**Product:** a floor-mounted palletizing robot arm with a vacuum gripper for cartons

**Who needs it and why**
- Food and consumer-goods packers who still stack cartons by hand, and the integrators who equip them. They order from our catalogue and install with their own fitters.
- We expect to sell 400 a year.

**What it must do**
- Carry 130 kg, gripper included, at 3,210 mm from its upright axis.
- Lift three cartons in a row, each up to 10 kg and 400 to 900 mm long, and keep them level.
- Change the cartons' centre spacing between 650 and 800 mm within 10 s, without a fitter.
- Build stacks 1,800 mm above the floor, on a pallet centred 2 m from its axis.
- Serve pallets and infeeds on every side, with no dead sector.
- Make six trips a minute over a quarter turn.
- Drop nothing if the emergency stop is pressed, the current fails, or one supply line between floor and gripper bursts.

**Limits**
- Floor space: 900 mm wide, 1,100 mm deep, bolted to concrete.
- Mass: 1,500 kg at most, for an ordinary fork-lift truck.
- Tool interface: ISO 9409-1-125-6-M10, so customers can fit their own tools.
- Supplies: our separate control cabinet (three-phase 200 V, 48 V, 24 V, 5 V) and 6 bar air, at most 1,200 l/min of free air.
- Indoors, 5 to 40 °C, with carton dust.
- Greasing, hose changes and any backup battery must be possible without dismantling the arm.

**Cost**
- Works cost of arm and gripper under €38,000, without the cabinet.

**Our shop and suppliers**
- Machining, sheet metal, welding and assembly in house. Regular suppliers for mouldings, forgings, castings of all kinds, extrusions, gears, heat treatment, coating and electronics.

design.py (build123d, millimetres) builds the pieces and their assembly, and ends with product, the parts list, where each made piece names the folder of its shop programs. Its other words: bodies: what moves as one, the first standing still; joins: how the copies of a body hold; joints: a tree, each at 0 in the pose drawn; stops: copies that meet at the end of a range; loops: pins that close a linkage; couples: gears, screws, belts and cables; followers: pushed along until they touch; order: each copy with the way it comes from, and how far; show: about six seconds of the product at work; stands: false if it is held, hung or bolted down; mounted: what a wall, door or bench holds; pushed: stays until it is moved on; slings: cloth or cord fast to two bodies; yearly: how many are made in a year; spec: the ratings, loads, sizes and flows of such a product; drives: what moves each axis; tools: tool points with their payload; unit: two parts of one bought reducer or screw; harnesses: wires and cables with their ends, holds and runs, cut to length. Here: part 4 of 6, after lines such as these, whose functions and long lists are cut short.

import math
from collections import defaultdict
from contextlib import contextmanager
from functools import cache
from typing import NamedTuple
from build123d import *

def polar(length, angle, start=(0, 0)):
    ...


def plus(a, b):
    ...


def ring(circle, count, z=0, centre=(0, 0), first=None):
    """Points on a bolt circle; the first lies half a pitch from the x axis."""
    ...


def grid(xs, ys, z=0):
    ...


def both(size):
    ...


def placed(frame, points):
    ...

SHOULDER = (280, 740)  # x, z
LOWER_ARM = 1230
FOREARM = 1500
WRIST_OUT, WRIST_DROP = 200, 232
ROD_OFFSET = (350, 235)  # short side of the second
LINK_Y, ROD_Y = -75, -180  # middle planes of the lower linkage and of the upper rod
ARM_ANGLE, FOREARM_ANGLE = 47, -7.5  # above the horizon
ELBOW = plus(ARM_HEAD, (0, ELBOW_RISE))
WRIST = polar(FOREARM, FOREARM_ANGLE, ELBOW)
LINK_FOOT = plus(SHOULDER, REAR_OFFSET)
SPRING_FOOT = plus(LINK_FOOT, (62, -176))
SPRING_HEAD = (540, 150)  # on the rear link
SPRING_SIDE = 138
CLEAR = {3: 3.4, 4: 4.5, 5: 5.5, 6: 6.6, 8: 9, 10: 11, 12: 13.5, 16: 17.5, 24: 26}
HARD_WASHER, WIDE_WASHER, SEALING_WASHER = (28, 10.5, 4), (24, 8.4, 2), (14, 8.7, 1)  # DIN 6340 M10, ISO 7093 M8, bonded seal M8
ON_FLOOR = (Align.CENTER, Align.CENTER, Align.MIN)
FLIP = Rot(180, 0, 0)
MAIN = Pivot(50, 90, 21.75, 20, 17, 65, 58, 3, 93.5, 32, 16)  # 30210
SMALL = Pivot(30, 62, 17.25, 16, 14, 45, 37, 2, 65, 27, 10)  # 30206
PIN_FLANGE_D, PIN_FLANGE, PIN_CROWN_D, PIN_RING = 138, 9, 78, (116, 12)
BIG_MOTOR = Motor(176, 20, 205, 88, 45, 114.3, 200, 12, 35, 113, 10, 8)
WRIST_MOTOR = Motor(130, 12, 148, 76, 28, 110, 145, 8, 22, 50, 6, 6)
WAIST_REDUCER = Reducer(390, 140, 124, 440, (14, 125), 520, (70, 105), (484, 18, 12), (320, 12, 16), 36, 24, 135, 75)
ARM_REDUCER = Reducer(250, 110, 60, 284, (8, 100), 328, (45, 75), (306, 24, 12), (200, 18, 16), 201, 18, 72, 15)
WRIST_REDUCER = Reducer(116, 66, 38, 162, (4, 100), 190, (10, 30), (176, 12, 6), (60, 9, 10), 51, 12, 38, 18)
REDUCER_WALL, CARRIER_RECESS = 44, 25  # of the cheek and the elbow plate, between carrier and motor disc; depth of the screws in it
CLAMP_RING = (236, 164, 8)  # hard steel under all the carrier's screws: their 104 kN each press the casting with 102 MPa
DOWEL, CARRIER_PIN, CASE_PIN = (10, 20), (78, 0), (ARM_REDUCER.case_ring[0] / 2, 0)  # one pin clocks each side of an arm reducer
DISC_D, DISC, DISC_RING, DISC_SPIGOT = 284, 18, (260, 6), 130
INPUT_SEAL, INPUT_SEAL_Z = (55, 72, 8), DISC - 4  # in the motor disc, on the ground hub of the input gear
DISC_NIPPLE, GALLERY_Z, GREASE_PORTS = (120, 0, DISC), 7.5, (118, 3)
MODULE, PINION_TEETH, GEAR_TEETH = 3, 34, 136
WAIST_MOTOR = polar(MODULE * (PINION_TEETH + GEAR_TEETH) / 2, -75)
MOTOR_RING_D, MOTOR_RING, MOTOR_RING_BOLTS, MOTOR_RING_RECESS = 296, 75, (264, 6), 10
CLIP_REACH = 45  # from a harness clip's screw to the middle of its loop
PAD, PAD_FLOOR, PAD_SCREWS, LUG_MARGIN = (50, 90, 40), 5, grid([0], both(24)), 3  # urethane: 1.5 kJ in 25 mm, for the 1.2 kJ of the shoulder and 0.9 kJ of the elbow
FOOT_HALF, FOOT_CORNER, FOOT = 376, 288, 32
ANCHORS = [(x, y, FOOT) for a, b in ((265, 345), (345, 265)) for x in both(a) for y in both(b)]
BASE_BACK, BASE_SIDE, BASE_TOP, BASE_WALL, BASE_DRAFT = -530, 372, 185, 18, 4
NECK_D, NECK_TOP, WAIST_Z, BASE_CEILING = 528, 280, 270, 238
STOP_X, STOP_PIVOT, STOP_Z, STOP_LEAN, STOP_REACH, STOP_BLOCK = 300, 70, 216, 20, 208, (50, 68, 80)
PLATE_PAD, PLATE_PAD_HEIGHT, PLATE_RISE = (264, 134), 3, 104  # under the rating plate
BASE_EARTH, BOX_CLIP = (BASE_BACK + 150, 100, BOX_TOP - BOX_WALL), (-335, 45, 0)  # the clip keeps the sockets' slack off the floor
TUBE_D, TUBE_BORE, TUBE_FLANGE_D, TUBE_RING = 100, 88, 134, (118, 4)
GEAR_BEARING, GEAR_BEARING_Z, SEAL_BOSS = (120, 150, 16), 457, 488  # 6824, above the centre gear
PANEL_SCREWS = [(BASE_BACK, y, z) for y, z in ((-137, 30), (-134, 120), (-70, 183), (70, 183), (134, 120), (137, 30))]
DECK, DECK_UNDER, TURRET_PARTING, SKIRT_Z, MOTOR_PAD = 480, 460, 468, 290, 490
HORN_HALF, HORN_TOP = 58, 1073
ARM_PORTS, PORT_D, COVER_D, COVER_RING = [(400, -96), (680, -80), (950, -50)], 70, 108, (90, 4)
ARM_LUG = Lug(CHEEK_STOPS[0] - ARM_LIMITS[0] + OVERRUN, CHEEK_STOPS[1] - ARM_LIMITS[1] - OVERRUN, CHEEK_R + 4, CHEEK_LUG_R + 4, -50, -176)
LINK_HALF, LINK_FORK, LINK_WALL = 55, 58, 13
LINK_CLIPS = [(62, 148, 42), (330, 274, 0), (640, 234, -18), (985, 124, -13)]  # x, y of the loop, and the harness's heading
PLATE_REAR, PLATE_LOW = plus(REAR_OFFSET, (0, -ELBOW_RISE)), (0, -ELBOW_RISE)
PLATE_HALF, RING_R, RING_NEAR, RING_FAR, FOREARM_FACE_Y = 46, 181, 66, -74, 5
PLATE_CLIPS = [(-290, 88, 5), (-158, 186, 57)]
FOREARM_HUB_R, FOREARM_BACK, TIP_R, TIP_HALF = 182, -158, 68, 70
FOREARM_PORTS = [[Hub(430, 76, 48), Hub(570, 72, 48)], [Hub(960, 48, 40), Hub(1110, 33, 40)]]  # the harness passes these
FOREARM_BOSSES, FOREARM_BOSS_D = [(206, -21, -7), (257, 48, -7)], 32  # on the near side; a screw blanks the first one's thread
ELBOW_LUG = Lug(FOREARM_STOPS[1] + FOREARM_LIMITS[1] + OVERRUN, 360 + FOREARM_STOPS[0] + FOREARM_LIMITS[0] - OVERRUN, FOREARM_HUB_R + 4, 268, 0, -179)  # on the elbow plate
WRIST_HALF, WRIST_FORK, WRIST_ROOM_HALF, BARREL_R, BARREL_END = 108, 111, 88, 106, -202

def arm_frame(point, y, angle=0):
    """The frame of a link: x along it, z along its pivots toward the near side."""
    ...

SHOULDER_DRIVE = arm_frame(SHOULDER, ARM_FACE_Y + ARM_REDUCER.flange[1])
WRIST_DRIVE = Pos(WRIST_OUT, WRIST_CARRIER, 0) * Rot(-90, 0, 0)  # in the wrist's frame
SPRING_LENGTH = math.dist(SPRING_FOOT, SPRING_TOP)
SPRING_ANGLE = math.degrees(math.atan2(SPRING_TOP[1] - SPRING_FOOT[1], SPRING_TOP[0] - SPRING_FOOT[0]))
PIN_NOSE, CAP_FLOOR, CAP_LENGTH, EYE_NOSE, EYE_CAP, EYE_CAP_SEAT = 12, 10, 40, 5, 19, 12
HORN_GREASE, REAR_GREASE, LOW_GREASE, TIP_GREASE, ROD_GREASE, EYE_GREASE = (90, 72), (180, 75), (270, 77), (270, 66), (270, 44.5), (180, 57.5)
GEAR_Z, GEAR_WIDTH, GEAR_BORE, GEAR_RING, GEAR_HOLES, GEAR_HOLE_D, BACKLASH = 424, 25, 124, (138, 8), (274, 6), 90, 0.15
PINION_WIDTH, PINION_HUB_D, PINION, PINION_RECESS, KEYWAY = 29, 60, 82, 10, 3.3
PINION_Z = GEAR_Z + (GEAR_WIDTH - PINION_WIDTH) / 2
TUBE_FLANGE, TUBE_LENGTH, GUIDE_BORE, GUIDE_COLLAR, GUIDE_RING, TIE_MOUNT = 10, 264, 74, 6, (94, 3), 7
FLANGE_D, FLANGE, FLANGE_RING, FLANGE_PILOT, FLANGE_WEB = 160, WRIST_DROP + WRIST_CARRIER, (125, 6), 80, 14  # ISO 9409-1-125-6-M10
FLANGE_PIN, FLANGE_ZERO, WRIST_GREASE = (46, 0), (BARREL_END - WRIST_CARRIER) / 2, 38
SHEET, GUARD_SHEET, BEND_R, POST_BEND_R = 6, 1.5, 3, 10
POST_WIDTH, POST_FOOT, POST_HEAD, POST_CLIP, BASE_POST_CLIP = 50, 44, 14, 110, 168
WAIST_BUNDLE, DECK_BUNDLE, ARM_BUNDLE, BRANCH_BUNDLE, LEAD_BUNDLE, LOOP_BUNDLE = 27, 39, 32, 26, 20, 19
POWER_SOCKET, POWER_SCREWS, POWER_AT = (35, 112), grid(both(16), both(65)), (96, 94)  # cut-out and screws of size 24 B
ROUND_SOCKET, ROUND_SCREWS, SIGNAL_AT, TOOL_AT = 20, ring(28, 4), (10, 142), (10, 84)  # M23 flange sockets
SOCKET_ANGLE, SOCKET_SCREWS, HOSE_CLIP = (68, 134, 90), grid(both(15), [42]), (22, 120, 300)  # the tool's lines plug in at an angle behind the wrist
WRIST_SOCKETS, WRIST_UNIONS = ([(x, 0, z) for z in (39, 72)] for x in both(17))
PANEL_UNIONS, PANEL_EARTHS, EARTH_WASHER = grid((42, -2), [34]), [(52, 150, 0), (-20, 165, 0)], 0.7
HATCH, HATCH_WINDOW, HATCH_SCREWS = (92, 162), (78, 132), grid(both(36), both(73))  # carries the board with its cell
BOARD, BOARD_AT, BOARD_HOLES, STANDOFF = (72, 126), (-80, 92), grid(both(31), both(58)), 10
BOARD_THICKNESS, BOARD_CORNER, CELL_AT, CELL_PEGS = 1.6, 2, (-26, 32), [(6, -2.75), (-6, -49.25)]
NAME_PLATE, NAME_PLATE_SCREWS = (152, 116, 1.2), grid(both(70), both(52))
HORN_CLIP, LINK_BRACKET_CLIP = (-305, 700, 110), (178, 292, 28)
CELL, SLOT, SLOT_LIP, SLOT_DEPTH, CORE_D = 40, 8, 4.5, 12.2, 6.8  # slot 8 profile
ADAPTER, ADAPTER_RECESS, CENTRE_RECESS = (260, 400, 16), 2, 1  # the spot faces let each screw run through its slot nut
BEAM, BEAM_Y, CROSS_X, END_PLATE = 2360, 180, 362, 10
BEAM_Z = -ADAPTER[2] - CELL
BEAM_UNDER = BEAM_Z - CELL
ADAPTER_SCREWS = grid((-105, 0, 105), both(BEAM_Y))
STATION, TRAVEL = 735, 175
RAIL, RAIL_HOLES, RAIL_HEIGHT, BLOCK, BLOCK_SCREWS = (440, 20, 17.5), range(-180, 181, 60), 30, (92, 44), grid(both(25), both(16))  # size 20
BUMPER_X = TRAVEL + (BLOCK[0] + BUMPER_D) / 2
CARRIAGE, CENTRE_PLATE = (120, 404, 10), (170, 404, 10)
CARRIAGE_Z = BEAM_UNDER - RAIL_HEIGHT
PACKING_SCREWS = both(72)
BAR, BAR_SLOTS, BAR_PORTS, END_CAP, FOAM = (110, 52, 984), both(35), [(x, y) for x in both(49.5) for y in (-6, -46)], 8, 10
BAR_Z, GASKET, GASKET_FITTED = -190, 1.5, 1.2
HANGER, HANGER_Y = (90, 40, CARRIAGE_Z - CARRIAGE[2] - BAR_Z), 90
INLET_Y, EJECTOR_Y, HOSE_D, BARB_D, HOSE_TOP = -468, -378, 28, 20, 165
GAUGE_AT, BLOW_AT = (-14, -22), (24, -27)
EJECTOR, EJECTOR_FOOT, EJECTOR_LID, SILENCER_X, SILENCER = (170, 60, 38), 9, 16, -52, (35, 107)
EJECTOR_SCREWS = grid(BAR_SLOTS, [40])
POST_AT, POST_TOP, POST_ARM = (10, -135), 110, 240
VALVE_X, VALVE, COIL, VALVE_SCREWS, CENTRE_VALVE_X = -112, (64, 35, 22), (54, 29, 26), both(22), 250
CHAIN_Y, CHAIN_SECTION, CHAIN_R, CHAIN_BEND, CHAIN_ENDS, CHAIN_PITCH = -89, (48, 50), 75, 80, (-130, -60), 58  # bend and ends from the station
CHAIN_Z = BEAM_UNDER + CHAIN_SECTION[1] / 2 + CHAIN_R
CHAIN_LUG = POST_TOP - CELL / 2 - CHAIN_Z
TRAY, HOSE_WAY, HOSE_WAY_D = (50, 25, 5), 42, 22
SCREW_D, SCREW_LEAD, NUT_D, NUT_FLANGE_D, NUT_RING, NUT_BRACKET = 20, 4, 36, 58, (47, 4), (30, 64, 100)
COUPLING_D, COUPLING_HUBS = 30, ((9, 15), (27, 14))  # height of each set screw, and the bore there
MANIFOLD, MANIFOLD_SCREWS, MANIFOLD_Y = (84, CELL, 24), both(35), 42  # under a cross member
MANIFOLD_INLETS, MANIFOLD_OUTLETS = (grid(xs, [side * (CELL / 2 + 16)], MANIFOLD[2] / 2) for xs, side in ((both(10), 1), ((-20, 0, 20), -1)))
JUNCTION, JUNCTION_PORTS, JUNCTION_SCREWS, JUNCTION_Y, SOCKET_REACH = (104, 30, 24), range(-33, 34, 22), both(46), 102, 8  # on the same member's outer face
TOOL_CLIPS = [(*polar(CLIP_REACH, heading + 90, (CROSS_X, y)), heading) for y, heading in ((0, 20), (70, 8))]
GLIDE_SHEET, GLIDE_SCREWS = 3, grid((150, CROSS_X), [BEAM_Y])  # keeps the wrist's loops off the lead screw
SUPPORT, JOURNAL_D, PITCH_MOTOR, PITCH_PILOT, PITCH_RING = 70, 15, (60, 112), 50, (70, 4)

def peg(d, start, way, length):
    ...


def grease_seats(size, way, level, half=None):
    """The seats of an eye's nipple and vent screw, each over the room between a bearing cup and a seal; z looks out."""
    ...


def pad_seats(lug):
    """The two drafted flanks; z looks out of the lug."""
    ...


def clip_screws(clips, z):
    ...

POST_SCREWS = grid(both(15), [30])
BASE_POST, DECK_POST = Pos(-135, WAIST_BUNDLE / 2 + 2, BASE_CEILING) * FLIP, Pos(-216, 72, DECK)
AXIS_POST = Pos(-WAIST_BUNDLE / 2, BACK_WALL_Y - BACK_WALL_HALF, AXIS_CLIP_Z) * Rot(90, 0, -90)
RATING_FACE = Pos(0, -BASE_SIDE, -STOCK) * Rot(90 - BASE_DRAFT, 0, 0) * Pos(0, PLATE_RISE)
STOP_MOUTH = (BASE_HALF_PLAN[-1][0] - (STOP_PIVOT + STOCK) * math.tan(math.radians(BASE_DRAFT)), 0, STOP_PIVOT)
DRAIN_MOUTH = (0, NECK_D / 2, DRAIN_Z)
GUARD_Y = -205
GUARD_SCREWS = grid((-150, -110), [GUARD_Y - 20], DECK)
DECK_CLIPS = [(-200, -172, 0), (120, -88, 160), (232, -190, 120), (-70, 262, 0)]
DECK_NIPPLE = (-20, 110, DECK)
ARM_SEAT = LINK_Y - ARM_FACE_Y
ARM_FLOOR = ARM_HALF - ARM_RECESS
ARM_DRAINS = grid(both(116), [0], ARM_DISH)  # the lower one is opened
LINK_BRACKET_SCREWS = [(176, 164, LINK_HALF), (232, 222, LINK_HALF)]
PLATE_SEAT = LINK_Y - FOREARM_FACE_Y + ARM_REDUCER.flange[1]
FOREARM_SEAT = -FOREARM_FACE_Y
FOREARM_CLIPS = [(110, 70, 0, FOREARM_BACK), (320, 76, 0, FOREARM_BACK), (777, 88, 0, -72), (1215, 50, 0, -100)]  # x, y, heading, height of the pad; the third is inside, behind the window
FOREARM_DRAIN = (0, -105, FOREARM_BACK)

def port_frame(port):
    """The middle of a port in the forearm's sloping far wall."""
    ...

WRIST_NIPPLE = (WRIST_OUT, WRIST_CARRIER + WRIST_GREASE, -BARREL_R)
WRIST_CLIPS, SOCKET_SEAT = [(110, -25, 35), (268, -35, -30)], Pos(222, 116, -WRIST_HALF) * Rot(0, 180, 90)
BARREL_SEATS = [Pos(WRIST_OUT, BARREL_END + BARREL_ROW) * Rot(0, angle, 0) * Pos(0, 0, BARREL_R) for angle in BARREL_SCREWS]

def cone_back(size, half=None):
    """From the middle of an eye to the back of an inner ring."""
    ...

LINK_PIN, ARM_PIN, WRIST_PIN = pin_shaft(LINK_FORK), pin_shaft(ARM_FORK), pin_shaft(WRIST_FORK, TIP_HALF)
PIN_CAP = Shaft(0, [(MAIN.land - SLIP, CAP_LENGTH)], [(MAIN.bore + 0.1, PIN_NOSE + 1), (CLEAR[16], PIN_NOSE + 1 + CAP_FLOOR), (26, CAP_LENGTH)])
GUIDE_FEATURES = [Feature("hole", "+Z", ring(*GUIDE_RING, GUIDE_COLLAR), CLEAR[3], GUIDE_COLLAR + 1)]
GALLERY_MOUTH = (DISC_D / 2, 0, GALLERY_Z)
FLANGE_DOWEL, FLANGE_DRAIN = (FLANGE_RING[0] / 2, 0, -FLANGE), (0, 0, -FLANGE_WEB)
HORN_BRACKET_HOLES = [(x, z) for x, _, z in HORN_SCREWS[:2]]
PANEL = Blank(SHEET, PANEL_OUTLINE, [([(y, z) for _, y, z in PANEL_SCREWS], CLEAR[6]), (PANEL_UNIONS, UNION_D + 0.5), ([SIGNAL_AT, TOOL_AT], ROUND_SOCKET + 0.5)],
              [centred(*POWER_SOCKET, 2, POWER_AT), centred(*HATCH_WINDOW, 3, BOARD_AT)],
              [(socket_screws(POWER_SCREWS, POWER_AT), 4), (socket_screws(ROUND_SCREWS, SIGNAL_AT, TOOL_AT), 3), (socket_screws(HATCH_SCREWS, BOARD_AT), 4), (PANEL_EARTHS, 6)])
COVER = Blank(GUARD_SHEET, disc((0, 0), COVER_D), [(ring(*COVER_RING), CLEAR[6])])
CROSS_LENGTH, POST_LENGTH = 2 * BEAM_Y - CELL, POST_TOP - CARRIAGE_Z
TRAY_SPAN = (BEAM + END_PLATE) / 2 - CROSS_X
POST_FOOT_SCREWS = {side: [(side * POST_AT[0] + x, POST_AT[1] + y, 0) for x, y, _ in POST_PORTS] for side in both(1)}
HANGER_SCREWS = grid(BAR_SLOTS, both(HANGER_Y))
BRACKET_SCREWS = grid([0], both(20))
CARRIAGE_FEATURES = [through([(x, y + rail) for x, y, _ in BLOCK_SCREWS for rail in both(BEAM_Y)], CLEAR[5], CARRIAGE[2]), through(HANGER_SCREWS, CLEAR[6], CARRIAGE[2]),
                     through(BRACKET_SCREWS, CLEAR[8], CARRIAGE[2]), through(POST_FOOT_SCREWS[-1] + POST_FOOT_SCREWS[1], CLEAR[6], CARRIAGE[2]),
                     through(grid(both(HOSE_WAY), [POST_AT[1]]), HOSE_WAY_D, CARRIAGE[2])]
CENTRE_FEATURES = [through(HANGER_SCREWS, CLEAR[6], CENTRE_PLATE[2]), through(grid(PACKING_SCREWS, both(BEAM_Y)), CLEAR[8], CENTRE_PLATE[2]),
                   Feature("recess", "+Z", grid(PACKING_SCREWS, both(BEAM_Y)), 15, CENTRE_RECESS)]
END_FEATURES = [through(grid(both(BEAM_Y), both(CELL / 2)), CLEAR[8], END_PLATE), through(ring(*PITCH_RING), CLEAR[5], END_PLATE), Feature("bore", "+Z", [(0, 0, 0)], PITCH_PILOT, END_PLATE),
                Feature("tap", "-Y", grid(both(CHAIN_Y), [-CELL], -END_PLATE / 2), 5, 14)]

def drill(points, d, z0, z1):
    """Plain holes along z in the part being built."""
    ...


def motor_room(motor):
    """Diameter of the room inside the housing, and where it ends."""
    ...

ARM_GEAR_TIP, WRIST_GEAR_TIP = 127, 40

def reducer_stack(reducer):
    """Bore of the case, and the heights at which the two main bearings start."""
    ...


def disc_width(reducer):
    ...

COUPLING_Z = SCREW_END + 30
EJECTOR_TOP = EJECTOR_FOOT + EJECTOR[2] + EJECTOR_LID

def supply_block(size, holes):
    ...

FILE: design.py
def make_manifold():
    with BuildPart() as manifold:
        add(supply_block(MANIFOLD, MANIFOLD_SCREWS))
        for d, mode in ((17, Mode.ADD), (8, Mode.SUBTRACT)):
            add([peg(d, (x, y, z), (0, -y, 0), abs(y)) for x, y, z in MANIFOLD_INLETS + MANIFOLD_OUTLETS], mode=mode)
        with Locations((0, 0, MANIFOLD[2] / 2)):
            Cylinder(6, 54, rotation=(0, 90, 0), mode=Mode.SUBTRACT)  # gallery
    return manifold.part


def make_distribution_box():
    return supply_block(JUNCTION, JUNCTION_SCREWS) + [peg(15, p, (0, 0, 1), SOCKET_REACH) for p in grid(JUNCTION_PORTS, [0], JUNCTION[2])]


def make_energy_chain():
    """Its bend points to +x; z = 0 is the middle of the bend. The links are drawn as one band."""
    (width, height), (moving, fixed) = CHAIN_SECTION, CHAIN_ENDS

    def band(thickness):
        outer, inner = CHAIN_R + thickness / 2, CHAIN_R - thickness / 2
        with BuildSketch(Plane.XZ) as side:
            with BuildLine():
                for r in (outer, inner):
                    ThreePointArc((CHAIN_BEND, r), (CHAIN_BEND + r, 0), (CHAIN_BEND, -r))
                for end, up in ((moving, 1), (fixed, -1)):
                    Polyline((CHAIN_BEND, up * outer), (end, up * outer), (end, up * inner), (CHAIN_BEND, up * inner))
            make_face()
        return side.sketch

    pins = [(x, CHAIN_R) for x in range(CHAIN_BEND - CHAIN_PITCH, moving, -CHAIN_PITCH)] + [polar(CHAIN_R, a, (CHAIN_BEND, 0)) for a in range(-90, 91, 45)]
    with BuildPart() as chain:
        extrude(band(height), width / 2, both=True)
        extrude(band(height - 8), width / 2 - 4, both=True, mode=Mode.SUBTRACT)
        add([peg(14, (x, side * width / 2, z), (0, -side, 0), 1.5) for x, z in pins for side in both(1)], mode=Mode.SUBTRACT)
    return chain.part


CHAIN_FOOT, CHAIN_HEAD = CHAIN_ENDS[1] - 12, CHAIN_ENDS[0] - 14  # screws of the two end brackets
CHAIN_TIE = (CHAIN_HEAD - 24, 0, CHAIN_R)


def make_chain_foot():
    width, height = CHAIN_SECTION
    with BuildPart() as foot:
        with Locations((CHAIN_FOOT, 0, -CHAIN_R - height / 2)):
            Box(24, width - 8, 7, align=ON_FLOOR)
        drill([(CHAIN_FOOT, 0)], 5, -CHAIN_R - height, -CHAIN_R)
    return foot.part


def make_chain_head():
    width, height = CHAIN_SECTION
    with BuildPart() as head:
        with Locations((CHAIN_HEAD, 0, CHAIN_R)):
            Box(28, width + 4, height)
            Box(28, width - 8, height, mode=Mode.SUBTRACT)
        with Locations((CHAIN_HEAD - 9, 0, CHAIN_R - 9)):
            Box(10, width, 4)
            Box(25, 12, 4, align=(Align.MAX, Align.CENTER, Align.CENTER))  # tongue for the cable tie
        add(peg(CLEAR[6], (CHAIN_HEAD, -width, CHAIN_LUG), (0, 1, 0), 2 * width), mode=Mode.SUBTRACT)
    return head.part


# ================================================================ places and order of assembly
PLACES, BODIES, JOINS, ORDER = defaultdict(list), defaultdict(list, base=[]), [], []
BENCHES, CLIPS = [ORDER], {}
HOME = Location()
UP, DOWN, RIGHT, LEFT = (0, 0, 1), (0, 0, -1), (1, 0, 0), (-1, 0, 0)


def spot(frame, *point):
    return [round(v, 3) for v in (frame * Pos(*point or (0, 0, 0))).position]


def aim(frame, way=UP):
    return [round(v, 6) for v in (frame * Pos(*way)).position - frame.position]


def place(piece, body, frame):
    PLACES[piece].append(frame)
    BODIES[body].append(f"{piece}-{len(PLACES[piece])}")
    return BODIES[body][-1]


def step(names, way, travel):
    BENCHES[-1].append({"put": names, "from": way, "travel": travel})
    return names


def put(piece, body, frame, travel=60, way=UP, join=None):
    """One copy at a step of its own; it comes from way, in its own frame."""
    name = step([place(piece, body, frame)], aim(frame, way), travel)[0]
    if join:
        JOINS.append([name, *join])
    return name


def put_all(piece, body, frame, points, travel=40):
    return step([place(piece, body, frame * Pos(*p)) for p in points], aim(frame), travel)


def screws(d, length, body, frame, points):
    """Every screw is set with medium threadlocker."""
    return put_all(f"Screw M{d}x{length}", body, frame, points, length + 4)


def screws_under(d, length, body, frame, points):
    return screws(d, length, body, frame * FLIP, placed(FLIP, points))


@contextmanager
def bench(name, way, travel):
    """What is put inside is built aside, and then goes on as one."""
    BENCHES.append([])
    yield
    steps = BENCHES.pop()
    BENCHES[-1].append({"group": name, "steps": steps})
    step([f"@{name}"], way, travel)


def fit_reducer(kind, reducer, frame, turn, carrier_body, case_body):
    _, first, second = reducer_stack(reducer)
    case = frame * Rot(0, 0, turn)
    discs = [first + reducer.bearing + 0.5 + k * (disc_width(reducer) + 1) for k in (0, 1)]
    return step([place(f"{kind} reducer carrier", carrier_body, frame), place(f"{kind} reducer case", case_body, case),
                 place(f"{kind} reducer seal", case_body, case * Pos(0, 0, reducer.case[0])),
                 *(place(f"{kind} main bearing", case_body, case * Pos(0, 0, z)) for z in (first, second)),
                 *(place(f"{kind} cycloid disc", carrier_body, frame * Pos(0, 0, z)) for z in discs),
                 *(place(f"{kind} crankshaft", carrier_body, frame * Pos(*p)) for p in ring(2 * reducer.cranks, 3))], aim(frame, DOWN), 260)


def motor_parts(kind, motor, frame, body, rotor_body, turn=0):
    return [place(f"{kind} rotor", rotor_body, frame * Rot(0, 0, turn)), *(place(f"{kind} {part}", body, frame) for part in ("housing", "winding", "brake", "encoder")),
            *(place(f"{kind} bearing", body, frame * Pos(0, 0, z)) for z in (6, motor_room(motor)[1]))]


def fit_eye(kind, size, eye, frame, body, pin_body, grease, half=None):
    """Circlips, bearings, spacer, seals, nipple and vent screw of an eye."""
    between = "Wrist spacer" if half else f"{kind} spacer"
    half = half or size.half
    for z in sorted(set(both(half - size.half))):
        put(f"{kind} circlip", body, frame * Pos(0, 0, z), half + 10, DOWN if z < 0 else UP, (eye, "snap"))
    for side in (frame, frame * FLIP):
        seat = side * Pos(0, 0, cone_back(size, half) - size.width)
        cup, _ = step([place(f"{kind} bearing cup", body, seat), place(f"{kind} bearing cone", pin_body, seat)], aim(side), 50)
        JOINS.append([cup, eye, "press"])
        put(f"{kind} seal", body, side * Pos(0, 0, half) * FLIP, 20, DOWN, (eye, "press"))
        if side is frame:
            put(between, pin_body, frame, 2 * half, DOWN)
    nipple, vent = (frame * seat for seat in grease_seats(size, *grease, half))
    put("Grease nipple", body, nipple, 15)
    screws(6, 8, body, vent, [(0, 0, 0)])


def fit_pin(piece, shaft, frame, body):
    put(piece, body, frame, 220)
    screws(6, 16, body, frame, ring(*PIN_RING, shaft.outside[2][1] - 5))
    cap = frame * Pos(0, 0, shaft.start + PIN_NOSE) * FLIP
    put("Pin cap", body, cap)
    screws(MAIN.screw, 30, body, cap, [(0, 0, PIN_CAP.inside[1][1])])


def fit_eye_cap(piece, size, frame, body):
    put(piece, body, frame * Pos(0, 0, cone_back(size)), 30)
    screws(10, 25, body, frame, [(0, 0, cone_back(size) + EYE_CAP_SEAT)])


def fit_arm_motor(drive, body, rotor_body):
    """Carrier screws, motor disc and motor of the shoulder or the elbow."""
    seat = drive * Pos(0, 0, -REDUCER_WALL) * FLIP
    put("Clamp ring", body, seat * Pos(0, 0, -CARRIER_RECESS))
    screws(16, 50, body, seat, ring(*ARM_REDUCER.carrier_ring[:2], CLAMP_RING[2] - CARRIER_RECESS))
    with bench(rotor_body.replace("rotor", "disc"), aim(seat), 60):
        cover = put("Motor disc", body, seat)
        put("Input seal", body, seat * Pos(0, 0, INPUT_SEAL_Z) * FLIP, 20, DOWN, (cover, "press"))
        put("Gallery plug", body, seat * Pos(*GALLERY_MOUTH) * Rot(0, 90, 0), 20)
        put("Grease nipple", body, seat * Pos(*DISC_NIPPLE), 15)
    screws(8, 35, body, seat, ring(*DISC_RING, DISC))
    frame = seat * Pos(0, 0, DISC)
    with bench(rotor_body.replace("rotor", "motor"), aim(frame), 220):
        step(motor_parts("Motor", BIG_MOTOR, frame, body, rotor_body), aim(frame), 10)
        put("Arm input gear", rotor_body, drive, 90)
        put("Sealing washer", rotor_body, drive * Pos(0, 0, ARM_GEAR_TIP), 10)
        screws(BIG_MOTOR.draw, 90, rotor_body, drive, [(0, 0, ARM_GEAR_TIP + SEALING_WASHER[2])])
    screws(12, 35, body, frame, ring(BIG_MOTOR.circle, 4, BIG_MOTOR.flange))
    return frame


def edge_clip(clip, z):
    return Pos(*clip_screws([clip], z)[0]) * Rot(0, 0, clip[2])


BUNDLES = {"Waist clip": WAIST_BUNDLE, "Deck clip": DECK_BUNDLE, "Arm clip": ARM_BUNDLE, "Branch clip": BRANCH_BUNDLE, "Lead clip": LEAD_BUNDLE, "Loop clip": LOOP_BUNDLE}


def fit_clip(hold, body, frame, piece="Arm clip", screw=10):
    """A clip whose loop hangs past an edge; frame lies under its screw."""
    CLIPS[hold] = {"by": put(piece, body, frame), "at": spot(frame, 0, CLIP_REACH, -BUNDLES[piece] / 2), "along": aim(frame, RIGHT)}
    screws(6, screw, body, frame, [(0, 0, 2)])


def lay_clip(hold, body, frame, piece="Branch clip", screw=10):
    """A clip on its back, with the loop standing off a face that looks toward -z."""
    frame = frame * Pos(0, 0, -2)
    CLIPS[hold] = {"by": put(piece, body, frame, way=DOWN), "at": spot(frame, 0, CLIP_REACH, -BUNDLES[piece] / 2), "along": aim(frame, RIGHT)}
    screws_under(6, screw, body, frame, [(0, 0, 0)])


def fit_stop_pads(lug, body, frame):
    for seat in pad_seats(lug):
        put("Stop pad", body, frame * seat, 20)
        screws(6, 16, body, frame * seat * Pos(0, 0, PAD_FLOOR), PAD_SCREWS)


def tie_mount(on, body, frame, bundle=14):
    return {"tie": put("Tie mount", body, frame, 20, join=(on, "glue")), "at": spot(frame, 0, 0, TIE_MOUNT + bundle / 2), "along": aim(frame, RIGHT)}


ARM = arm_frame(SHOULDER, LINK_Y, ARM_ANGLE)
LINK = arm_frame(LINK_FOOT, LINK_Y, ARM_ANGLE)
PLATE = arm_frame(ELBOW, LINK_Y)
FORE = arm_frame(ELBOW, 0, FOREARM_ANGLE)
ROD = arm_frame(plus(ELBOW, ROD_OFFSET), ROD_Y, FOREARM_ANGLE)
HAND = arm_frame(WRIST, 0)
TOOL = Pos(WRIST[0] + WRIST_OUT, 0, WRIST[1] - WRIST_DROP)
WAIST = Pos(0, 0, WAIST_Z)
STOP = Pos(STOP_X, 0, STOP_PIVOT) * Rot(STOP_LEAN, 0, 0)
ELBOW_DRIVE = PLATE * Pos(0, 0, PLATE_SEAT) * FLIP
FLANGE_DRIVE = HAND * WRIST_DRIVE
PANEL_FACE = Plane((BASE_BACK - SHEET, 0, 0), (0, 1, 0), (1, 0, 0)).location
HORN_FACE = arm_frame((0, 0), LINK_Y - HORN_HALF)
MESH_ANGLE = math.degrees(math.atan2(WAIST_MOTOR[1], WAIST_MOTOR[0]))

# ---------------------------------------------------------------- waist
# The base stands on trestles until it is wired. The faces round each grease room get liquid gasket
put("Base", "base", HOME)
put("Rating plate", "base", RATING_FACE * Pos(0, 0, PLATE_PAD_HEIGHT))
screws(3, 6, "base", RATING_FACE * Pos(0, 0, PLATE_PAD_HEIGHT + NAME_PLATE[2]), NAME_PLATE_SCREWS)
put("Drain plug", "base", Pos(*DRAIN_MOUTH) * Rot(-90, 0, 0), 20)
with bench("waist stop", UP, 220):
    put("Stop pin", "waist stop", STOP)
    put("Waist buffer", "waist stop", STOP, 100, join=("Stop pin-1", "press"))
put("Stop axle", "base", Pos(*STOP_MOUTH) * Rot(0, -90, 0) * Pos(0, 0, 1), 120, DOWN, ("Base-1", "press"))
with bench("turret", UP, 200):
    put("Turret", "turret", HOME)
    put("Tube seal", "turret", Pos(0, 0, SEAL_BOSS) * FLIP, 220, join=("Turret-1", "press"))
    with bench("waist reducer", DOWN, 220):
        fit_reducer("Waist", WAIST_REDUCER, WAIST, 0, "base", "turret").append(place("Waist input gear", "centre gear", WAIST))
        put("Centre gear", "centre gear", Pos(0, 0, GEAR_Z))
        screws(6, 35, "centre gear", HOME, ring(*GEAR_RING, GEAR_Z + GEAR_WIDTH))
        rings = [place(f"Gear bearing {side} ring", body, Pos(0, 0, GEAR_BEARING_Z)) for side, body in (("inner", "centre gear"), ("outer", "turret"))]
        JOINS.append([step(rings, UP, 40)[0], "Waist input gear-1", "press"])
    screws_under(12, 55, "turret", WAIST, ring(*WAIST_REDUCER.case_ring[:2], WAIST_REDUCER.flange[0]))
    fit_eye("Pivot", MAIN, "Turret-1", arm_frame(LINK_FOOT, LINK_Y), "turret", "rear link", HORN_GREASE)
    put("Spring axle", "turret", arm_frame(SPRING_FOOT, LINK_Y), 420, join=("Turret-1", "press"))
screws_under(16, 55, "base", HOME, ring(*WAIST_REDUCER.carrier_ring[:2], BASE_CEILING))
put("Cable tube", "base", Pos(0, 0, BASE_CEILING), 500, DOWN)
screws_under(6, 20, "base", HOME, ring(*TUBE_RING, BASE_CEILING - TUBE_FLANGE))
for frame in (Pos(0, 0, BASE_CEILING - TUBE_FLANGE) * FLIP, Pos(0, 0, BASE_CEILING - TUBE_FLANGE + TUBE_LENGTH)):
    put("Cable guide", "base", frame, 40)
    screws(3, 10, "base", frame, GUIDE_FEATURES[0].points)
put("Grease nipple", "turret", Pos(*DECK_NIPPLE), 15)
for frame in (AXIS_POST, DECK_POST):
    put("Harness post", "turret", frame, 30)
    screws(6, 16, "turret", frame * Pos(0, 0, SHEET), POST_SCREWS)

# ---------------------------------------------------------------- shoulder
put("Diamond pin", "turret", SHOULDER_DRIVE * Pos(*CARRIER_PIN), 20, join=("Turret-1", "press"))
with bench("lower arm", aim(ARM), 420):
    put("Lower arm", "lower arm", ARM)
    put("Diamond pin", "lower arm", ARM * Pos(*CASE_PIN, ARM_SEAT) * FLIP, 20, join=("Lower arm-1", "press"))
    fit_reducer("Arm", ARM_REDUCER, SHOULDER_DRIVE, ARM_ANGLE, "turret", "lower arm")
    screws_under(12, 60, "lower arm", SHOULDER_DRIVE * Rot(0, 0, ARM_ANGLE), ring(*ARM_REDUCER.case_ring[:2], ARM_REDUCER.flange[0]))
    fit_stop_pads(ARM_LUG, "lower arm", ARM)
    put_all("Arm cover", "lower arm", ARM * FLIP, placed(FLIP, [(*at, -ARM_FLOOR) for at in ARM_PORTS]))
    screws_under(6, 10, "lower arm", ARM, [p for at in ARM_PORTS for p in ring(*COVER_RING, -ARM_FLOOR - COVER.thickness, at)])
    put_all("Drain plug", "lower arm", ARM, ARM_DRAINS)
SHOULDER_MOTOR = fit_arm_motor(SHOULDER_DRIVE, "turret", "shoulder rotor")

WAIST_MOTOR_FRAME = Pos(*WAIST_MOTOR, MOTOR_PAD + MOTOR_RING) * Rot(0, 0, 180)
PINION_TURN = MESH_ANGLE * (1 + GEAR_TEETH / PINION_TEETH) + 180 + 180 / PINION_TEETH
PINION_FRAME = Pos(*WAIST_MOTOR, PINION_Z) * Rot(0, 0, PINION_TURN)
put("Motor ring", "turret", Pos(*WAIST_MOTOR, MOTOR_PAD))
ORDER[-1]["path"] = [[0, 0, 9], [0, -320, 0]]
screws(10, 80, "turret", HOME, ring(*MOTOR_RING_BOLTS, MOTOR_PAD + MOTOR_RING - MOTOR_RING_RECESS, WAIST_MOTOR))
with bench("waist motor", UP, 500):
    step(motor_parts("Motor", BIG_MOTOR, WAIST_MOTOR_FRAME, "turret", "waist rotor", PINION_TURN - 180), UP, 10)
    put("Waist pinion", "waist rotor", PINION_FRAME, 80, DOWN)
    screws_under(BIG_MOTOR.draw, 35, "waist rotor", PINION_FRAME, [(0, 0, PINION_RECESS)])
screws(12, 40, "turret", WAIST_MOTOR_FRAME, ring(BIG_MOTOR.circle, 4, BIG_MOTOR.flange))

# ---------------------------------------------------------------- rear link, elbow plate and forearm
with bench("rear link", aim(LINK, (0.6, 0.8, 0)), 400):
    put("Rear link", "rear link", LINK)
    put("Spring axle", "rear link", LINK * Pos(*SPRING_HEAD), 260, join=("Rear link-1", "press"))
fit_pin("Link pin", LINK_PIN, LINK * FLIP, "rear link")
with bench("elbow plate", aim(ARM, (1, 0, 0)), 300):
    put("Elbow plate", "elbow plate", PLATE)
    fit_eye("Pivot", MAIN, "Elbow plate-1", PLATE * Pos(*PLATE_REAR), "elbow plate", "rear link", REAR_GREASE)
    fit_eye("Pivot", MAIN, "Elbow plate-1", PLATE * Pos(*PLATE_LOW), "elbow plate", "lower arm", LOW_GREASE)
    put("Rod stud", "elbow plate", ROD, 70, join=("Elbow plate-1", "press"))
    fit_stop_pads(ELBOW_LUG, "elbow plate", PLATE)
    put("Diamond pin", "elbow plate", ELBOW_DRIVE * Pos(*CARRIER_PIN), 20, join=("Elbow plate-1", "press"))
fit_pin("Arm pin", ARM_PIN, ARM * Pos(LOWER_ARM, 0), "lower arm")
fit_pin("Link pin", LINK_PIN, LINK * Pos(LOWER_ARM, 0), "rear link")
with bench("forearm", aim(FORE, DOWN), 160):
    put("Forearm", "forearm", FORE)
    put("Diamond pin", "forearm", FORE * Pos(*CASE_PIN, FOREARM_SEAT), 20, join=("Forearm-1", "press"))
    fit_reducer("Arm", ARM_REDUCER, ELBOW_DRIVE, -FOREARM_ANGLE, "elbow plate", "forearm")
    screws_under(12, 60, "forearm", ELBOW_DRIVE * Rot(0, 0, -FOREARM_ANGLE), ring(*ARM_REDUCER.case_ring[:2], ARM_REDUCER.flange[0]))
    fit_eye("Pivot", MAIN, "Forearm-1", FORE * Pos(FOREARM, 0), "forearm", "wrist", TIP_GREASE, TIP_HALF)
    screws(8, 12, "forearm", FORE, FOREARM_BOSSES[:1])
    put("Drain plug", "forearm", FORE * Pos(*FOREARM_DRAIN) * FLIP)
    for piece, port in zip(("Rear edge trim", "Front edge trim"), FOREARM_PORTS):
        put(piece, "forearm", FORE * port_frame(port), 40, DOWN, ("Forearm-1", "glue"))
ELBOW_MOTOR = fit_arm_motor(ELBOW_DRIVE, "elbow plate", "elbow rotor")

# ---------------------------------------------------------------- wrist and upper rod
FLANGE_MOTOR = FLANGE_DRIVE * Pos(0, 0, WRIST_REDUCER.case[1])
with bench("wrist", (1, 0, 0), 260):
    put("Wrist body", "wrist", HAND)
    put("Rod stud", "wrist", ROD * Pos(FOREARM, 0), 70, join=("Wrist body-1", "press"))
    fit_reducer("Wrist", WRIST_REDUCER, FLANGE_DRIVE, 0, "tool", "wrist")
    screws_under(6, 35, "wrist", FLANGE_DRIVE, ring(*WRIST_REDUCER.case_ring[:2], WRIST_REDUCER.flange[0]))
    put("Grease nipple", "wrist", HAND * Pos(*WRIST_NIPPLE) * FLIP)
    for seat in BARREL_SEATS:
        screws(6, 8, "wrist", HAND * seat, [(0, 0, 0)])
    with bench("tool flange", DOWN, 80):
        put("Tool flange", "tool", FLANGE_DRIVE)
        put("Diamond pin", "tool", FLANGE_DRIVE * Pos(*FLANGE_PIN), join=("Tool flange-1", "press"))
        put("Drain plug", "tool", FLANGE_DRIVE * Pos(*FLANGE_DRAIN) * FLIP, 80)
    put_all("Screw M10x30", "tool", FLANGE_DRIVE * FLIP, placed(FLIP, ring(*WRIST_REDUCER.carrier_ring[:2], -FLANGE_WEB)), 100)
    put("Dowel", "tool", FLANGE_DRIVE * Pos(*FLANGE_DOWEL) * Pos(0, 0, -9), way=DOWN, join=("Tool flange-1", "press"))
fit_pin("Wrist pin", WRIST_PIN, HAND, "wrist")
with bench("wrist motor", UP, 360):
    step(motor_parts("Wrist motor", WRIST_MOTOR, FLANGE_MOTOR, "wrist", "wrist rotor"), UP, 10)
    put("Wrist input gear", "wrist rotor", FLANGE_DRIVE, way=DOWN)
    screws_under(WRIST_MOTOR.draw, 20, "wrist rotor", FLANGE_DRIVE, [(0, 0, WRIST_GEAR_TIP)])
screws(8, 25, "wrist", FLANGE_MOTOR, ring(WRIST_MOTOR.circle, 4, WRIST_MOTOR.flange))
with bench("upper rod", aim(ROD), 90):
    put("Upper rod", "upper rod", ROD)
    for x, body in ((0, "elbow plate"), (FOREARM, "wrist")):
        fit_eye("Rod", SMALL, "Upper rod-1", ROD * Pos(x, 0), "upper rod", body, ROD_GREASE)
for x, body in ((0, "elbow plate"), (FOREARM, "wrist")):
    fit_eye_cap("Rod cap", SMALL, ROD * Pos(x, 0), body)

# ---------------------------------------------------------------- gas springs, charged once they are on
SPRINGS = {name: arm_frame(SPRING_FOOT, LINK_Y + side, SPRING_ANGLE) for name, side in zip(("near", "far"), both(SPRING_SIDE))}
for name, foot in SPRINGS.items():
    outward = HOME if name == "near" else FLIP
    along, head = foot * Rot(0, 90, -90), foot * Pos(SPRING_LENGTH, 0) * Rot(0, 0, 180)
    with bench(f"{name} spring", aim(foot * outward), 130):
        cylinder, plunger = step([place("Gas spring cylinder", f"{name} cylinder", along), place("Gas spring plunger", f"{name} plunger", along)], UP, 10)
        with bench(f"{name} bellows", aim(along, DOWN), 300):
            bellows = put("Bellows", f"{name} cylinder", along, join=(cylinder, "press"))
            put("Bellows band", f"{name} cylinder", along, 30, join=(bellows, "clamp"))
        for frame, body, pin_body in ((foot, f"{name} plunger", "turret"), (head, f"{name} cylinder", "rear link")):
            fit_eye("Pivot", MAIN, put("Spring eye", body, frame, 40, (-1, 0, 0)), frame, body, pin_body, EYE_GREASE)
    ORDER[-1]["path"] = [aim(foot * outward, (0, 0, 57 + EYE_NOSE)), [-500, 0, 0]]
    fit_eye_cap("Spring cap", MAIN, foot * outward, "turret")
    fit_eye_cap("Spring cap", MAIN, head * outward, "rear link")

# ---------------------------------------------------------------- harness brackets
put("Horn bracket", "turret", HORN_FACE)
screws(6, 16, "turret", HORN_FACE * Pos(0, 0, SHEET), HORN_BRACKET_HOLES)
put("Link bracket", "rear link", LINK * Pos(0, 0, LINK_HALF), 10)
screws(6, 16, "rear link", LINK * Pos(0, 0, SHEET), LINK_BRACKET_SCREWS)

# ---------------------------------------------------------------- gripper
ALONG_X, ALONG_Y = Plane.YZ.location, Plane.XZ.location
STATIONS = {"left": -1, "middle": 0, "right": 1}
VALVES, EJECTORS, BLOW_OFFS, CHAINS, TIES = {}, {}, {}, {}, defaultdict(dict)


def slide_in(piece, body, frames, way, travel):
    """Nuts go into their slot from the profile's end, the farthest first."""
    for frame in sorted(frames, key=lambda f: f.position.dot(Vector(way))):
        step([place(piece, body, frame)], way, travel)


def fit_valve(name, body, frame):
    valve, *coils = step([place("Valve", body, frame), *(place("Valve coil", body, frame * turn) for turn in COIL_TURNS)], aim(frame), 50)
    screws(4, 30, body, frame, grid(VALVE_SCREWS, [0], VALVE[2] - 3))
    VALVES[name] = (frame, valve, coils)


def fit_head(name, body, x):
    """A foam bar with its ejector, on two hangers under its plate."""
    top = TOOL * Pos(x, 0, BAR_Z)
    near = top * Pos(0, -BAR[2] / 2 - GASKET_FITTED - END_CAP) * ALONG_Y
    ejector = top * Pos(0, EJECTOR_Y)
    with bench(f"{name} head", DOWN, 260):
        layer = put("Foam bar", body, top * ALONG_Y)
        TIES[name]["bar"] = tie_mount(layer, body, top * Pos(0, -235) * Rot(0, 0, 90))
        nuts = HANGER_SCREWS + [(a, b + EJECTOR_Y, 0) for a, b, _ in EJECTOR_SCREWS]
        slide_in("Slot nut M6", body, [top * Pos(*p) * Rot(0, 0, 90) for p in nuts], (0, -1, 0), 620)
        for piece, end in (("Gauge cap", near), ("Blind cap", top * Rot(0, 0, 180) * Pos(0, -BAR[2] / 2 - GASKET_FITTED - END_CAP) * ALONG_Y)):
            put("Cap gasket", body, end * Pos(0, -BAR[1] / 2, -END_CAP - (GASKET + GASKET_FITTED) / 2))
            put(piece, body, end * Pos(0, -BAR[1] / 2))
            screws(4, 16, body, end, BAR_PORTS)
        for k in (1, 2):
            layer = put("Foam pad", body, top * Pos(0, 0, -BAR[1] - k * FOAM), way=DOWN, join=(layer, "glue"))
        put("Gauge", body, near * Pos(*GAUGE_AT))
        elbow = near * Pos(*BLOW_AT) * Rot(0, 0, 20)
        BLOW_OFFS[name] = (elbow, put("Blow-off elbow", body, elbow))
        inlet = put("Suction inlet", body, top * Pos(0, INLET_Y))
        pump, lid, _ = step([place("Ejector", body, ejector), place("Ejector lid", body, ejector), place("Silencer", body, ejector * Pos(SILENCER_X, 0, EJECTOR_TOP))], UP, 100)
        screws(6, 20, body, ejector * Pos(0, 0, EJECTOR_FOOT), EJECTOR_SCREWS)
        JOINS.append([put("Suction hose", body, top * Pos(0, INLET_Y), 120, join=(inlet, "press")), lid, "press"])
        EJECTORS[name] = (ejector, pump, lid)
    for y in both(HANGER_Y):
        put("Hanger", body, top * Pos(0, y, HANGER[2]), 150, RIGHT)
    put_all("Screw M6x75", body, TOOL * Pos(x, 0, CARRIAGE_Z), HANGER_SCREWS, 320)


COIL_TURNS = (HOME, Pos(0, 0, COIL[2]) * Rot(0, 180, 0))
SIDE_STATIONS = [(name, side, f"{name} station") for name, side in STATIONS.items() if side]
CENTRE_FRAME = TOOL * Pos(0, 0, CARRIAGE_Z - CENTRE_PLATE[2]) * FLIP
CENTRE_VALVE = TOOL * Pos(CENTRE_VALVE_X, -BEAM_Y, BEAM_UNDER) * FLIP
TRAY_SCREWS = {side: [(side * x, CHAIN_Y, BEAM_UNDER - TRAY[2]) for x in (CROSS_X, CROSS_X + TRAY_SPAN)] for side in both(1)}
SPINDLE = TOOL * Pos(0, 0, BEAM_Z) * ALONG_X
PITCH_FRAME = SPINDLE * Pos(0, 0, BEAM / 2 + END_PLATE)
MANIFOLD_FRAME = TOOL * Pos(CROSS_X, MANIFOLD_Y, BEAM_UNDER) * Rot(0, 0, 90) * FLIP
JUNCTION_FRAME = TOOL * Pos(CROSS_X + CELL / 2, JUNCTION_Y, BEAM_Z - CELL / 2) * ALONG_X

with bench("adapter", DOWN, 60):
    put("Adapter plate", "tool", TOOL)
    put("Pilot ring", "tool", TOOL, 40, DOWN, ("Adapter plate-1", "press"))
put_all("Hard washer", "tool", TOOL * FLIP, ring(*FLANGE_RING, ADAPTER[2]))
screws_under(10, 40, "tool", TOOL, ring(*FLANGE_RING, -ADAPTER[2] - HARD_WASHER[2]))
with bench("gripper frame", DOWN, 80):
    for y in both(BEAM_Y):
        with bench(f"beam {y}", (0, math.copysign(1, y), 0), 60):
            put("Beam", "tool", TOOL * Pos(0, y, BEAM_Z) * ALONG_X)
            under = TOOL * Pos(0, y, BEAM_UNDER) * FLIP
            slide_in("Slot nut M8", "tool", [TOOL * Pos(a, b, -ADAPTER[2]) for a, b, _ in ADAPTER_SCREWS if b == y] + [under * Pos(x, 0) for x in PACKING_SCREWS], RIGHT, 1300)
            if y < 0:
                slide_in("Slot nut M4", "tool", [CENTRE_VALVE * Pos(x, 0) for x in VALVE_SCREWS], RIGHT, 1000)
            else:
                slide_in("Slot nut M6", "tool", [TOOL * Pos(a, b, -ADAPTER[2]) for a, b, _ in GLIDE_SCREWS], RIGHT, 1100)
            for side in both(1):
                slide_in("Nut strip", "tool", [under * Pos(side * STATION, 0)], (side, 0, 0), 720)
        for x in both(CROSS_X) if y < 0 else ():
            member = put("Cross member", "tool", TOOL * Pos(x, 0, BEAM_Z) * ALONG_Y, way=DOWN)
            slide_in("Slot nut M5", "tool", [TOOL * Pos(x, CHAIN_Y, BEAM_UNDER) * FLIP * Rot(0, 0, 90)], (0, 1, 0), 280)
            if x > 0:
                slide_in("Slot nut M4", "tool", [MANIFOLD_FRAME * Pos(at, 0) for at in MANIFOLD_SCREWS] + [JUNCTION_FRAME * Pos(at, 0) for at in JUNCTION_SCREWS], (0, 1, 0), 200)
                slide_in("Slot nut M6", "tool", [TOOL * Pos(*p) * Rot(0, 0, 90) for p in clip_screws(TOOL_CLIPS, -ADAPTER[2])], (0, 1, 0), 200)
            put("Steady bush", "tool", TOOL * Rot(0, 0, 180 * (x < 0)) * Pos(CROSS_X + CELL / 2, 0, BEAM_Z) * ALONG_X, 30, join=(member, "press"))
        outside = TOOL * Pos(0, 0, BEAM_Z) * Rot(0, 0, 180 * (y > 0)) * ALONG_Y
        for piece, rise in (("Wide washer", 0), ("Frame screw", WIDE_WASHER[2])):
            put_all(piece, "tool", outside, grid(both(CROSS_X), both(CELL / 2), BEAM_Y + CELL / 2 + rise), 70)
    for name, side, body in SIDE_STATIONS:
        for y in both(BEAM_Y):
            rail = TOOL * Pos(side * STATION, y, BEAM_UNDER) * FLIP
            put("Rail", "tool", rail)
            screws(5, 20, "tool", rail, [(x, 0, 9) for x in RAIL_HOLES])
            put("Rail block", body, rail, 520, (side, 0, 0))
            put_all("Rail bumper", "tool", rail, grid(both(BUMPER_X), [0]))
            screws(5, 30, "tool", rail, grid(both(BUMPER_X), [0], 19))
screws(8, 25, "tool", TOOL * Pos(0, 0, -ADAPTER_RECESS), ADAPTER_SCREWS)
for piece, frame, size, holes in (("Manifold", MANIFOLD_FRAME, MANIFOLD, MANIFOLD_SCREWS), ("Distribution box", JUNCTION_FRAME, JUNCTION, JUNCTION_SCREWS)):
    put(piece, "tool", frame)
    screws(4, 30, "tool", frame, grid(holes, [0], size[2] - 5))
put("Glide plate", "tool", TOOL * Pos(0, 0, -ADAPTER[2]), 20)
screws(6, 14, "tool", TOOL * Pos(0, 0, GLIDE_SHEET - ADAPTER[2]), GLIDE_SCREWS)
for name, y in (("middle", 100), ("left", 130)):
    TIES[name]["member"] = tie_mount("Cross member-2", "tool", TOOL * Pos(CROSS_X, y, BEAM_UNDER) * FLIP, 8)

for name, side, body in SIDE_STATIONS:
    carriage = TOOL * Pos(side * STATION, 0, CARRIAGE_Z)
    post = carriage * Pos(side * POST_AT[0], POST_AT[1])
    with bench(f"{name} carriage", DOWN, 280):
        put("Carriage plate", body, carriage)
        put("Nut bracket", body, carriage * Rot(0, 0, 90 - 90 * side) * Pos(NUT_BRACKET[0] / 2, 0, NUT_BRACKET[2] / 2) * ALONG_X, way=(0, 1, 0))
        upright = put("Post", body, post * Pos(0, 0, POST_LENGTH / 2))
        TIES[name]["post"] = tie_mount(upright, body, post * Pos(-side * CELL / 2, 0, -CARRIAGE_Z) * Rot(0, -90 * side, 0))
        screws_under(8, 30, body, carriage * Pos(0, 0, -CARRIAGE[2]), BRACKET_SCREWS)
        screws_under(6, 20, body, carriage * Pos(0, 0, -CARRIAGE[2]), POST_FOOT_SCREWS[side])
    screws_under(5, 16, body, carriage * Pos(0, 0, -CARRIAGE[2]), CARRIAGE_FEATURES[0].points)
put("Lead screw", "pitch screw", SPINDLE, BEAM + 40)

for name, side, body in SIDE_STATIONS:
    nut = TOOL * Rot(0, 0, 90 - 90 * side) * Pos(STATION + NUT_BRACKET[0] / 2, 0, BEAM_Z) * ALONG_X
    put("Lead nut", body, nut, 500)
    put_all("Screw M6x20", body, nut, ring(*NUT_RING, 10), 500)
put("Fixed support", "tool", SPINDLE * Pos(0, 0, BEAM / 2), 90)
put("Floating support", "tool", SPINDLE * Rot(0, 180, 0) * Pos(0, 0, BEAM / 2), 40)
put("Coupling", "pitch screw", SPINDLE * Pos(0, 0, COUPLING_Z))
for turn in (0, 180):
    end = SPINDLE * Rot(0, turn, 0) * Pos(0, 0, BEAM / 2 + END_PLATE)
    put("End plate", "tool", end)
    screws(8, 30, "tool", end, END_FEATURES[0].points)
screws(5, 20, "tool", end, ring(*PITCH_RING))
step([place("Pitch motor", "tool", PITCH_FRAME), place("Pitch rotor", "pitch screw", PITCH_FRAME)], RIGHT, 60)
put_all("Coupling set screw", "pitch screw", TOOL, [(COUPLING_Z + z, 0, BEAM_Z + bore / 2 + 8) for z, bore in COUPLING_HUBS], 60)
screws(5, 30, "tool", PITCH_FRAME, ring(*PITCH_RING, 8))

for y in both(BEAM_Y):
    put("Packing block", "tool", TOOL * Pos(0, y, BEAM_UNDER), way=DOWN)
with bench("middle station", DOWN, 200):
    put("Centre plate", "tool", CENTRE_FRAME)
    fit_head("middle", "tool", 0)
screws(8, 50, "tool", CENTRE_FRAME * Pos(0, 0, -CENTRE_RECESS), CENTRE_FEATURES[1].points)
fit_valve("middle", "tool", CENTRE_VALVE)
TIES["middle"]["beam"] = tie_mount("Beam-1", "tool", TOOL * Pos(160, CELL / 2 - BEAM_Y, BEAM_Z) * Rot(-90, 0, 90), 19)
TIES["middle"]["valve"] = tie_mount("Beam-1", "tool", TOOL * Pos(115, -BEAM_Y, BEAM_UNDER) * FLIP * Rot(0, 0, 90))
TIES["left"]["beam"] = tie_mount("Beam-1", "tool", TOOL * Pos(-160, CELL / 2 - BEAM_Y, BEAM_Z) * Rot(-90, 0, 0))
TIES["servo"] = {f"tie{k}": tie_mount("Beam-2", "tool", TOOL * Pos(580 + 250 * k, BEAM_Y, -ADAPTER[2]), 8) for k in range(3)}
for name, side, body in SIDE_STATIONS:
    fit_head(name, body, side * STATION)
    tray = put("Chain tray", "tool", TOOL * Pos(side * (CROSS_X + TRAY_SPAN / 2), CHAIN_Y + TRAY[0] / 2, BEAM_UNDER) * FLIP * ALONG_X)
    ORDER[-1]["path"] = [[side * 460, 0, 0], [0, 0, -300]]
    screws_under(5, 16, "tool", TOOL, TRAY_SCREWS[side])
    arm = TOOL * Pos(side * (STATION + POST_AT[0]), POST_AT[1], POST_TOP - CELL / 2) * Rot(0, 0, 90 - 90 * side)
    put("Post arm", body, arm * Pos(-(CELL + POST_ARM) / 2, 0) * ALONG_X, way=(0, 1, 0))
    for piece, rise in (("Wide washer", 0), ("Frame screw", WIDE_WASHER[2])):
        put(piece, body, arm * ALONG_X * Pos(0, 0, CELL / 2 + rise))
    valve = TOOL * Pos(side * (STATION + VALVE_X), POST_AT[1], POST_TOP)
    lug = TOOL * Pos(side * (STATION + CHAIN_HEAD), POST_AT[1] + CELL / 2, POST_TOP - CELL / 2) * Rot(-90, 0, 0)
    slide_in("Slot nut M4", body, [valve * Pos(x, 0) for x in VALVE_SCREWS], (-side, 0, 0), 200)
    slide_in("Slot nut M6", body, [lug], (-side, 0, 0), 200)
    chain = TOOL * Pos(side * STATION, CHAIN_Y, CHAIN_Z) * Rot(0, 0, 90 - 90 * side)
    CHAINS[name], _, head = step([place("Energy chain", body, chain), place("Chain foot", "tool", chain), place("Chain head", body, chain)], UP, 260)
    TIES[name]["head"] = {"tie": head, "at": spot(chain, *CHAIN_TIE), "along": aim(chain, RIGHT)}
    TIES[name]["foot"] = tie_mount(tray, "tool", chain * Pos(CHAIN_ENDS[1] - TRAVEL - 25, 0, BEAM_UNDER - CHAIN_Z))
    screws(6, 16, body, lug, [(0, 0, 6)])
    screws_under(5, 12, "tool", TOOL, [(side * (STATION + CHAIN_FOOT), CHAIN_Y, BEAM_UNDER - TRAY[2])])
    fit_valve(name, body, valve)

# ---------------------------------------------------------------- the arm's harness is laid here; its clips are opened, put round it and screwed down
WIRED_AFTER = ORDER[-1]["put"][-1]
with bench("base post", DOWN, 30):
    put("Base post", "base", BASE_POST)
    fit_clip("base", "base", BASE_POST * Pos(0, 0, BASE_POST_CLIP) * Rot(90, 0, 0), "Waist clip", screw=8)
screws(6, 16, "base", BASE_POST * Pos(0, 0, SHEET), POST_SCREWS)
fit_clip("axis", "turret", AXIS_POST * Pos(0, 0, POST_CLIP) * Rot(90, 0, 0), "Waist clip", screw=8)
lay_clip("box", "base", edge_clip(BOX_CLIP, BASE_EARTH[2]), "Lead clip")
lay_clip("deck", "turret", DECK_POST * Pos(0, 0, POST_CLIP) * Rot(90, 0, 45) * Rot(0, 180, 0), "Deck clip")
for hold, clip in zip(("branch1", "branch2", "branch3", "branch4"), DECK_CLIPS):
    lay_clip(hold, "turret", edge_clip(clip, DECK) * Rot(0, 180, 0), "Lead clip")
fit_clip("horn", "turret", HORN_FACE * edge_clip(HORN_CLIP, SHEET), screw=8)
fit_clip("bracket", "rear link", LINK * edge_clip(LINK_BRACKET_CLIP, LINK_HALF + SHEET), screw=8)
for k, clip in enumerate(LINK_CLIPS[:3]):
    fit_clip(f"link{k + 1}", "rear link", LINK * edge_clip(clip, LINK_HALF))
lay_clip("link4", "rear link", LINK * edge_clip(LINK_CLIPS[3], LINK_HALF) * Rot(0, 180, 0), "Arm clip")
lay_clip("plate1", "elbow plate", PLATE * edge_clip(PLATE_CLIPS[0], PLATE_HALF) * Rot(0, 180, 0), "Arm clip")
fit_clip("plate2", "elbow plate", PLATE * edge_clip(PLATE_CLIPS[1], PLATE_HALF), "Branch clip")
for k, (*clip, z) in enumerate(FOREARM_CLIPS):
    lay_clip(f"fore{k + 1}", "forearm", FORE * edge_clip(clip, z) * Rot(0, 180 * (k == 2), 0))
SOCKET_FRAME, BULKHEADS = HAND * SOCKET_SEAT, []
with bench("wrist sockets", aim(SOCKET_FRAME), 60):
    put("Socket bracket", "wrist", SOCKET_FRAME)
    for piece, at in zip(("Air union", "Air union", "Wrist signal socket", "Wrist servo socket"), WRIST_UNIONS + WRIST_SOCKETS):
        frame = SOCKET_FRAME * Pos(*at) * Pos(0, SHEET) * Rot(-90, 0, 0)
        BULKHEADS.append((put(piece, "wrist", frame, 30), frame))
        put("Union nut" if piece == "Air union" else "Socket nut", "wrist", frame * Pos(0, 0, -SHEET) * FLIP, 20)
SOCKETS_FITTED = screws(6, 16, "wrist", SOCKET_FRAME * Pos(0, 0, SHEET), SOCKET_SCREWS)[-1]
for hold, clip, piece in zip(("wrist", "leads"), WRIST_CLIPS, ("Branch clip", "Lead clip")):
    lay_clip(hold, "wrist", HAND * edge_clip(clip, -WRIST_HALF), piece)
lay_clip("hoses", "wrist", SOCKET_FRAME * edge_clip(HOSE_CLIP, SHEET) * Rot(0, 180, 0), "Loop clip", 8)
for hold, clip, piece in zip(("tool_hoses", "tool_leads"), TOOL_CLIPS, ("Loop clip", "Lead clip")):
    lay_clip(hold, "tool", TOOL * edge_clip(clip, GLIDE_SHEET - ADAPTER[2]) * Rot(0, 180, 0), piece, 16)
for hold, path in (("deck", [[0, -10, 0], [-300, 0, 0]]), ("branch2", [[0, 0, 15], [400, 0, 0]]), ("fore3", [aim(FORE, way) for way in ((0, 0, 3), (-280, 0, 0), (0, 0, -200))])):
    next(fitting for fitting in ORDER if fitting.get("put") == [CLIPS[hold]["by"]])["path"] = path
put("Cable guard", "turret", Pos(0, GUARD_Y, DECK))
ORDER[-1]["path"] = [[0, 0, 12], [-300, 0, 0]]
screws(6, 10, "turret", Pos(0, 0, GUARD_SHEET), GUARD_SCREWS)

# ---------------------------------------------------------------- connector panel
EARTH_FRAMES = {"panel_earth": PANEL_FACE * Pos(*PANEL_EARTHS[0][:2], SHEET), "screen_earth": PANEL_FACE * Pos(*PANEL_EARTHS[1][:2], SHEET), "base_earth": Pos(*BASE_EARTH) * FLIP}
EARTH_SCREWS = {}
HATCH_FRAME = PANEL_FACE * Pos(*BOARD_AT)


def fit_earth(end):
    put("Earth lock washer", "base", EARTH_FRAMES[end], 20)
    EARTH_SCREWS[end] = put("Earth screw", "base", EARTH_FRAMES[end] * Pos(0, 0, EARTH_WASHER), 20)


fit_earth("base_earth")
with bench("panel", LEFT, 120):
    put("Connector panel", "base", PANEL_FACE)
    for piece, at in (("Power socket", POWER_AT), ("Signal socket", SIGNAL_AT), ("Tool socket", TOOL_AT)):
        put(piece, "base", PANEL_FACE * Pos(*at) * FLIP)
    for points, d in PANEL.taps[:2]:
        screws_under(d, 10, "base", PANEL_FACE * Pos(0, 0, -4), points)
    BASE_UNIONS = put_all("Air union", "base", PANEL_FACE * FLIP, placed(FLIP, PANEL_UNIONS))
    put_all("Union nut", "base", PANEL_FACE * Pos(0, 0, SHEET), PANEL_UNIONS)
    fit_earth("panel_earth")
    fit_earth("screen_earth")
PANEL_FITTED = screws_under(6, 16, "base", PANEL_FACE, [(y, z, 0) for _, y, z in PANEL_SCREWS])[-1]
with bench("hatch", LEFT, 120):
    put("Cell hatch", "base", HATCH_FRAME * Pos(0, 0, -SHEET))
    put_all("Standoff", "base", HATCH_FRAME, BOARD_HOLES)
    put("Encoder board", "base", HATCH_FRAME * Pos(0, 0, STANDOFF))
    screws(3, 6, "base", HATCH_FRAME * Pos(0, 0, STANDOFF + BOARD_THICKNESS), BOARD_HOLES)
screws_under(4, 12, "base", HATCH_FRAME * Pos(0, 0, -SHEET), HATCH_SCREWS)
for x, y, z in ANCHORS:
    put("Anchor bolt", "base", Pos(x, y, z))
    ORDER[-1]["path"] = [[0, 0, FOOT + 8], [x, y, 0]]
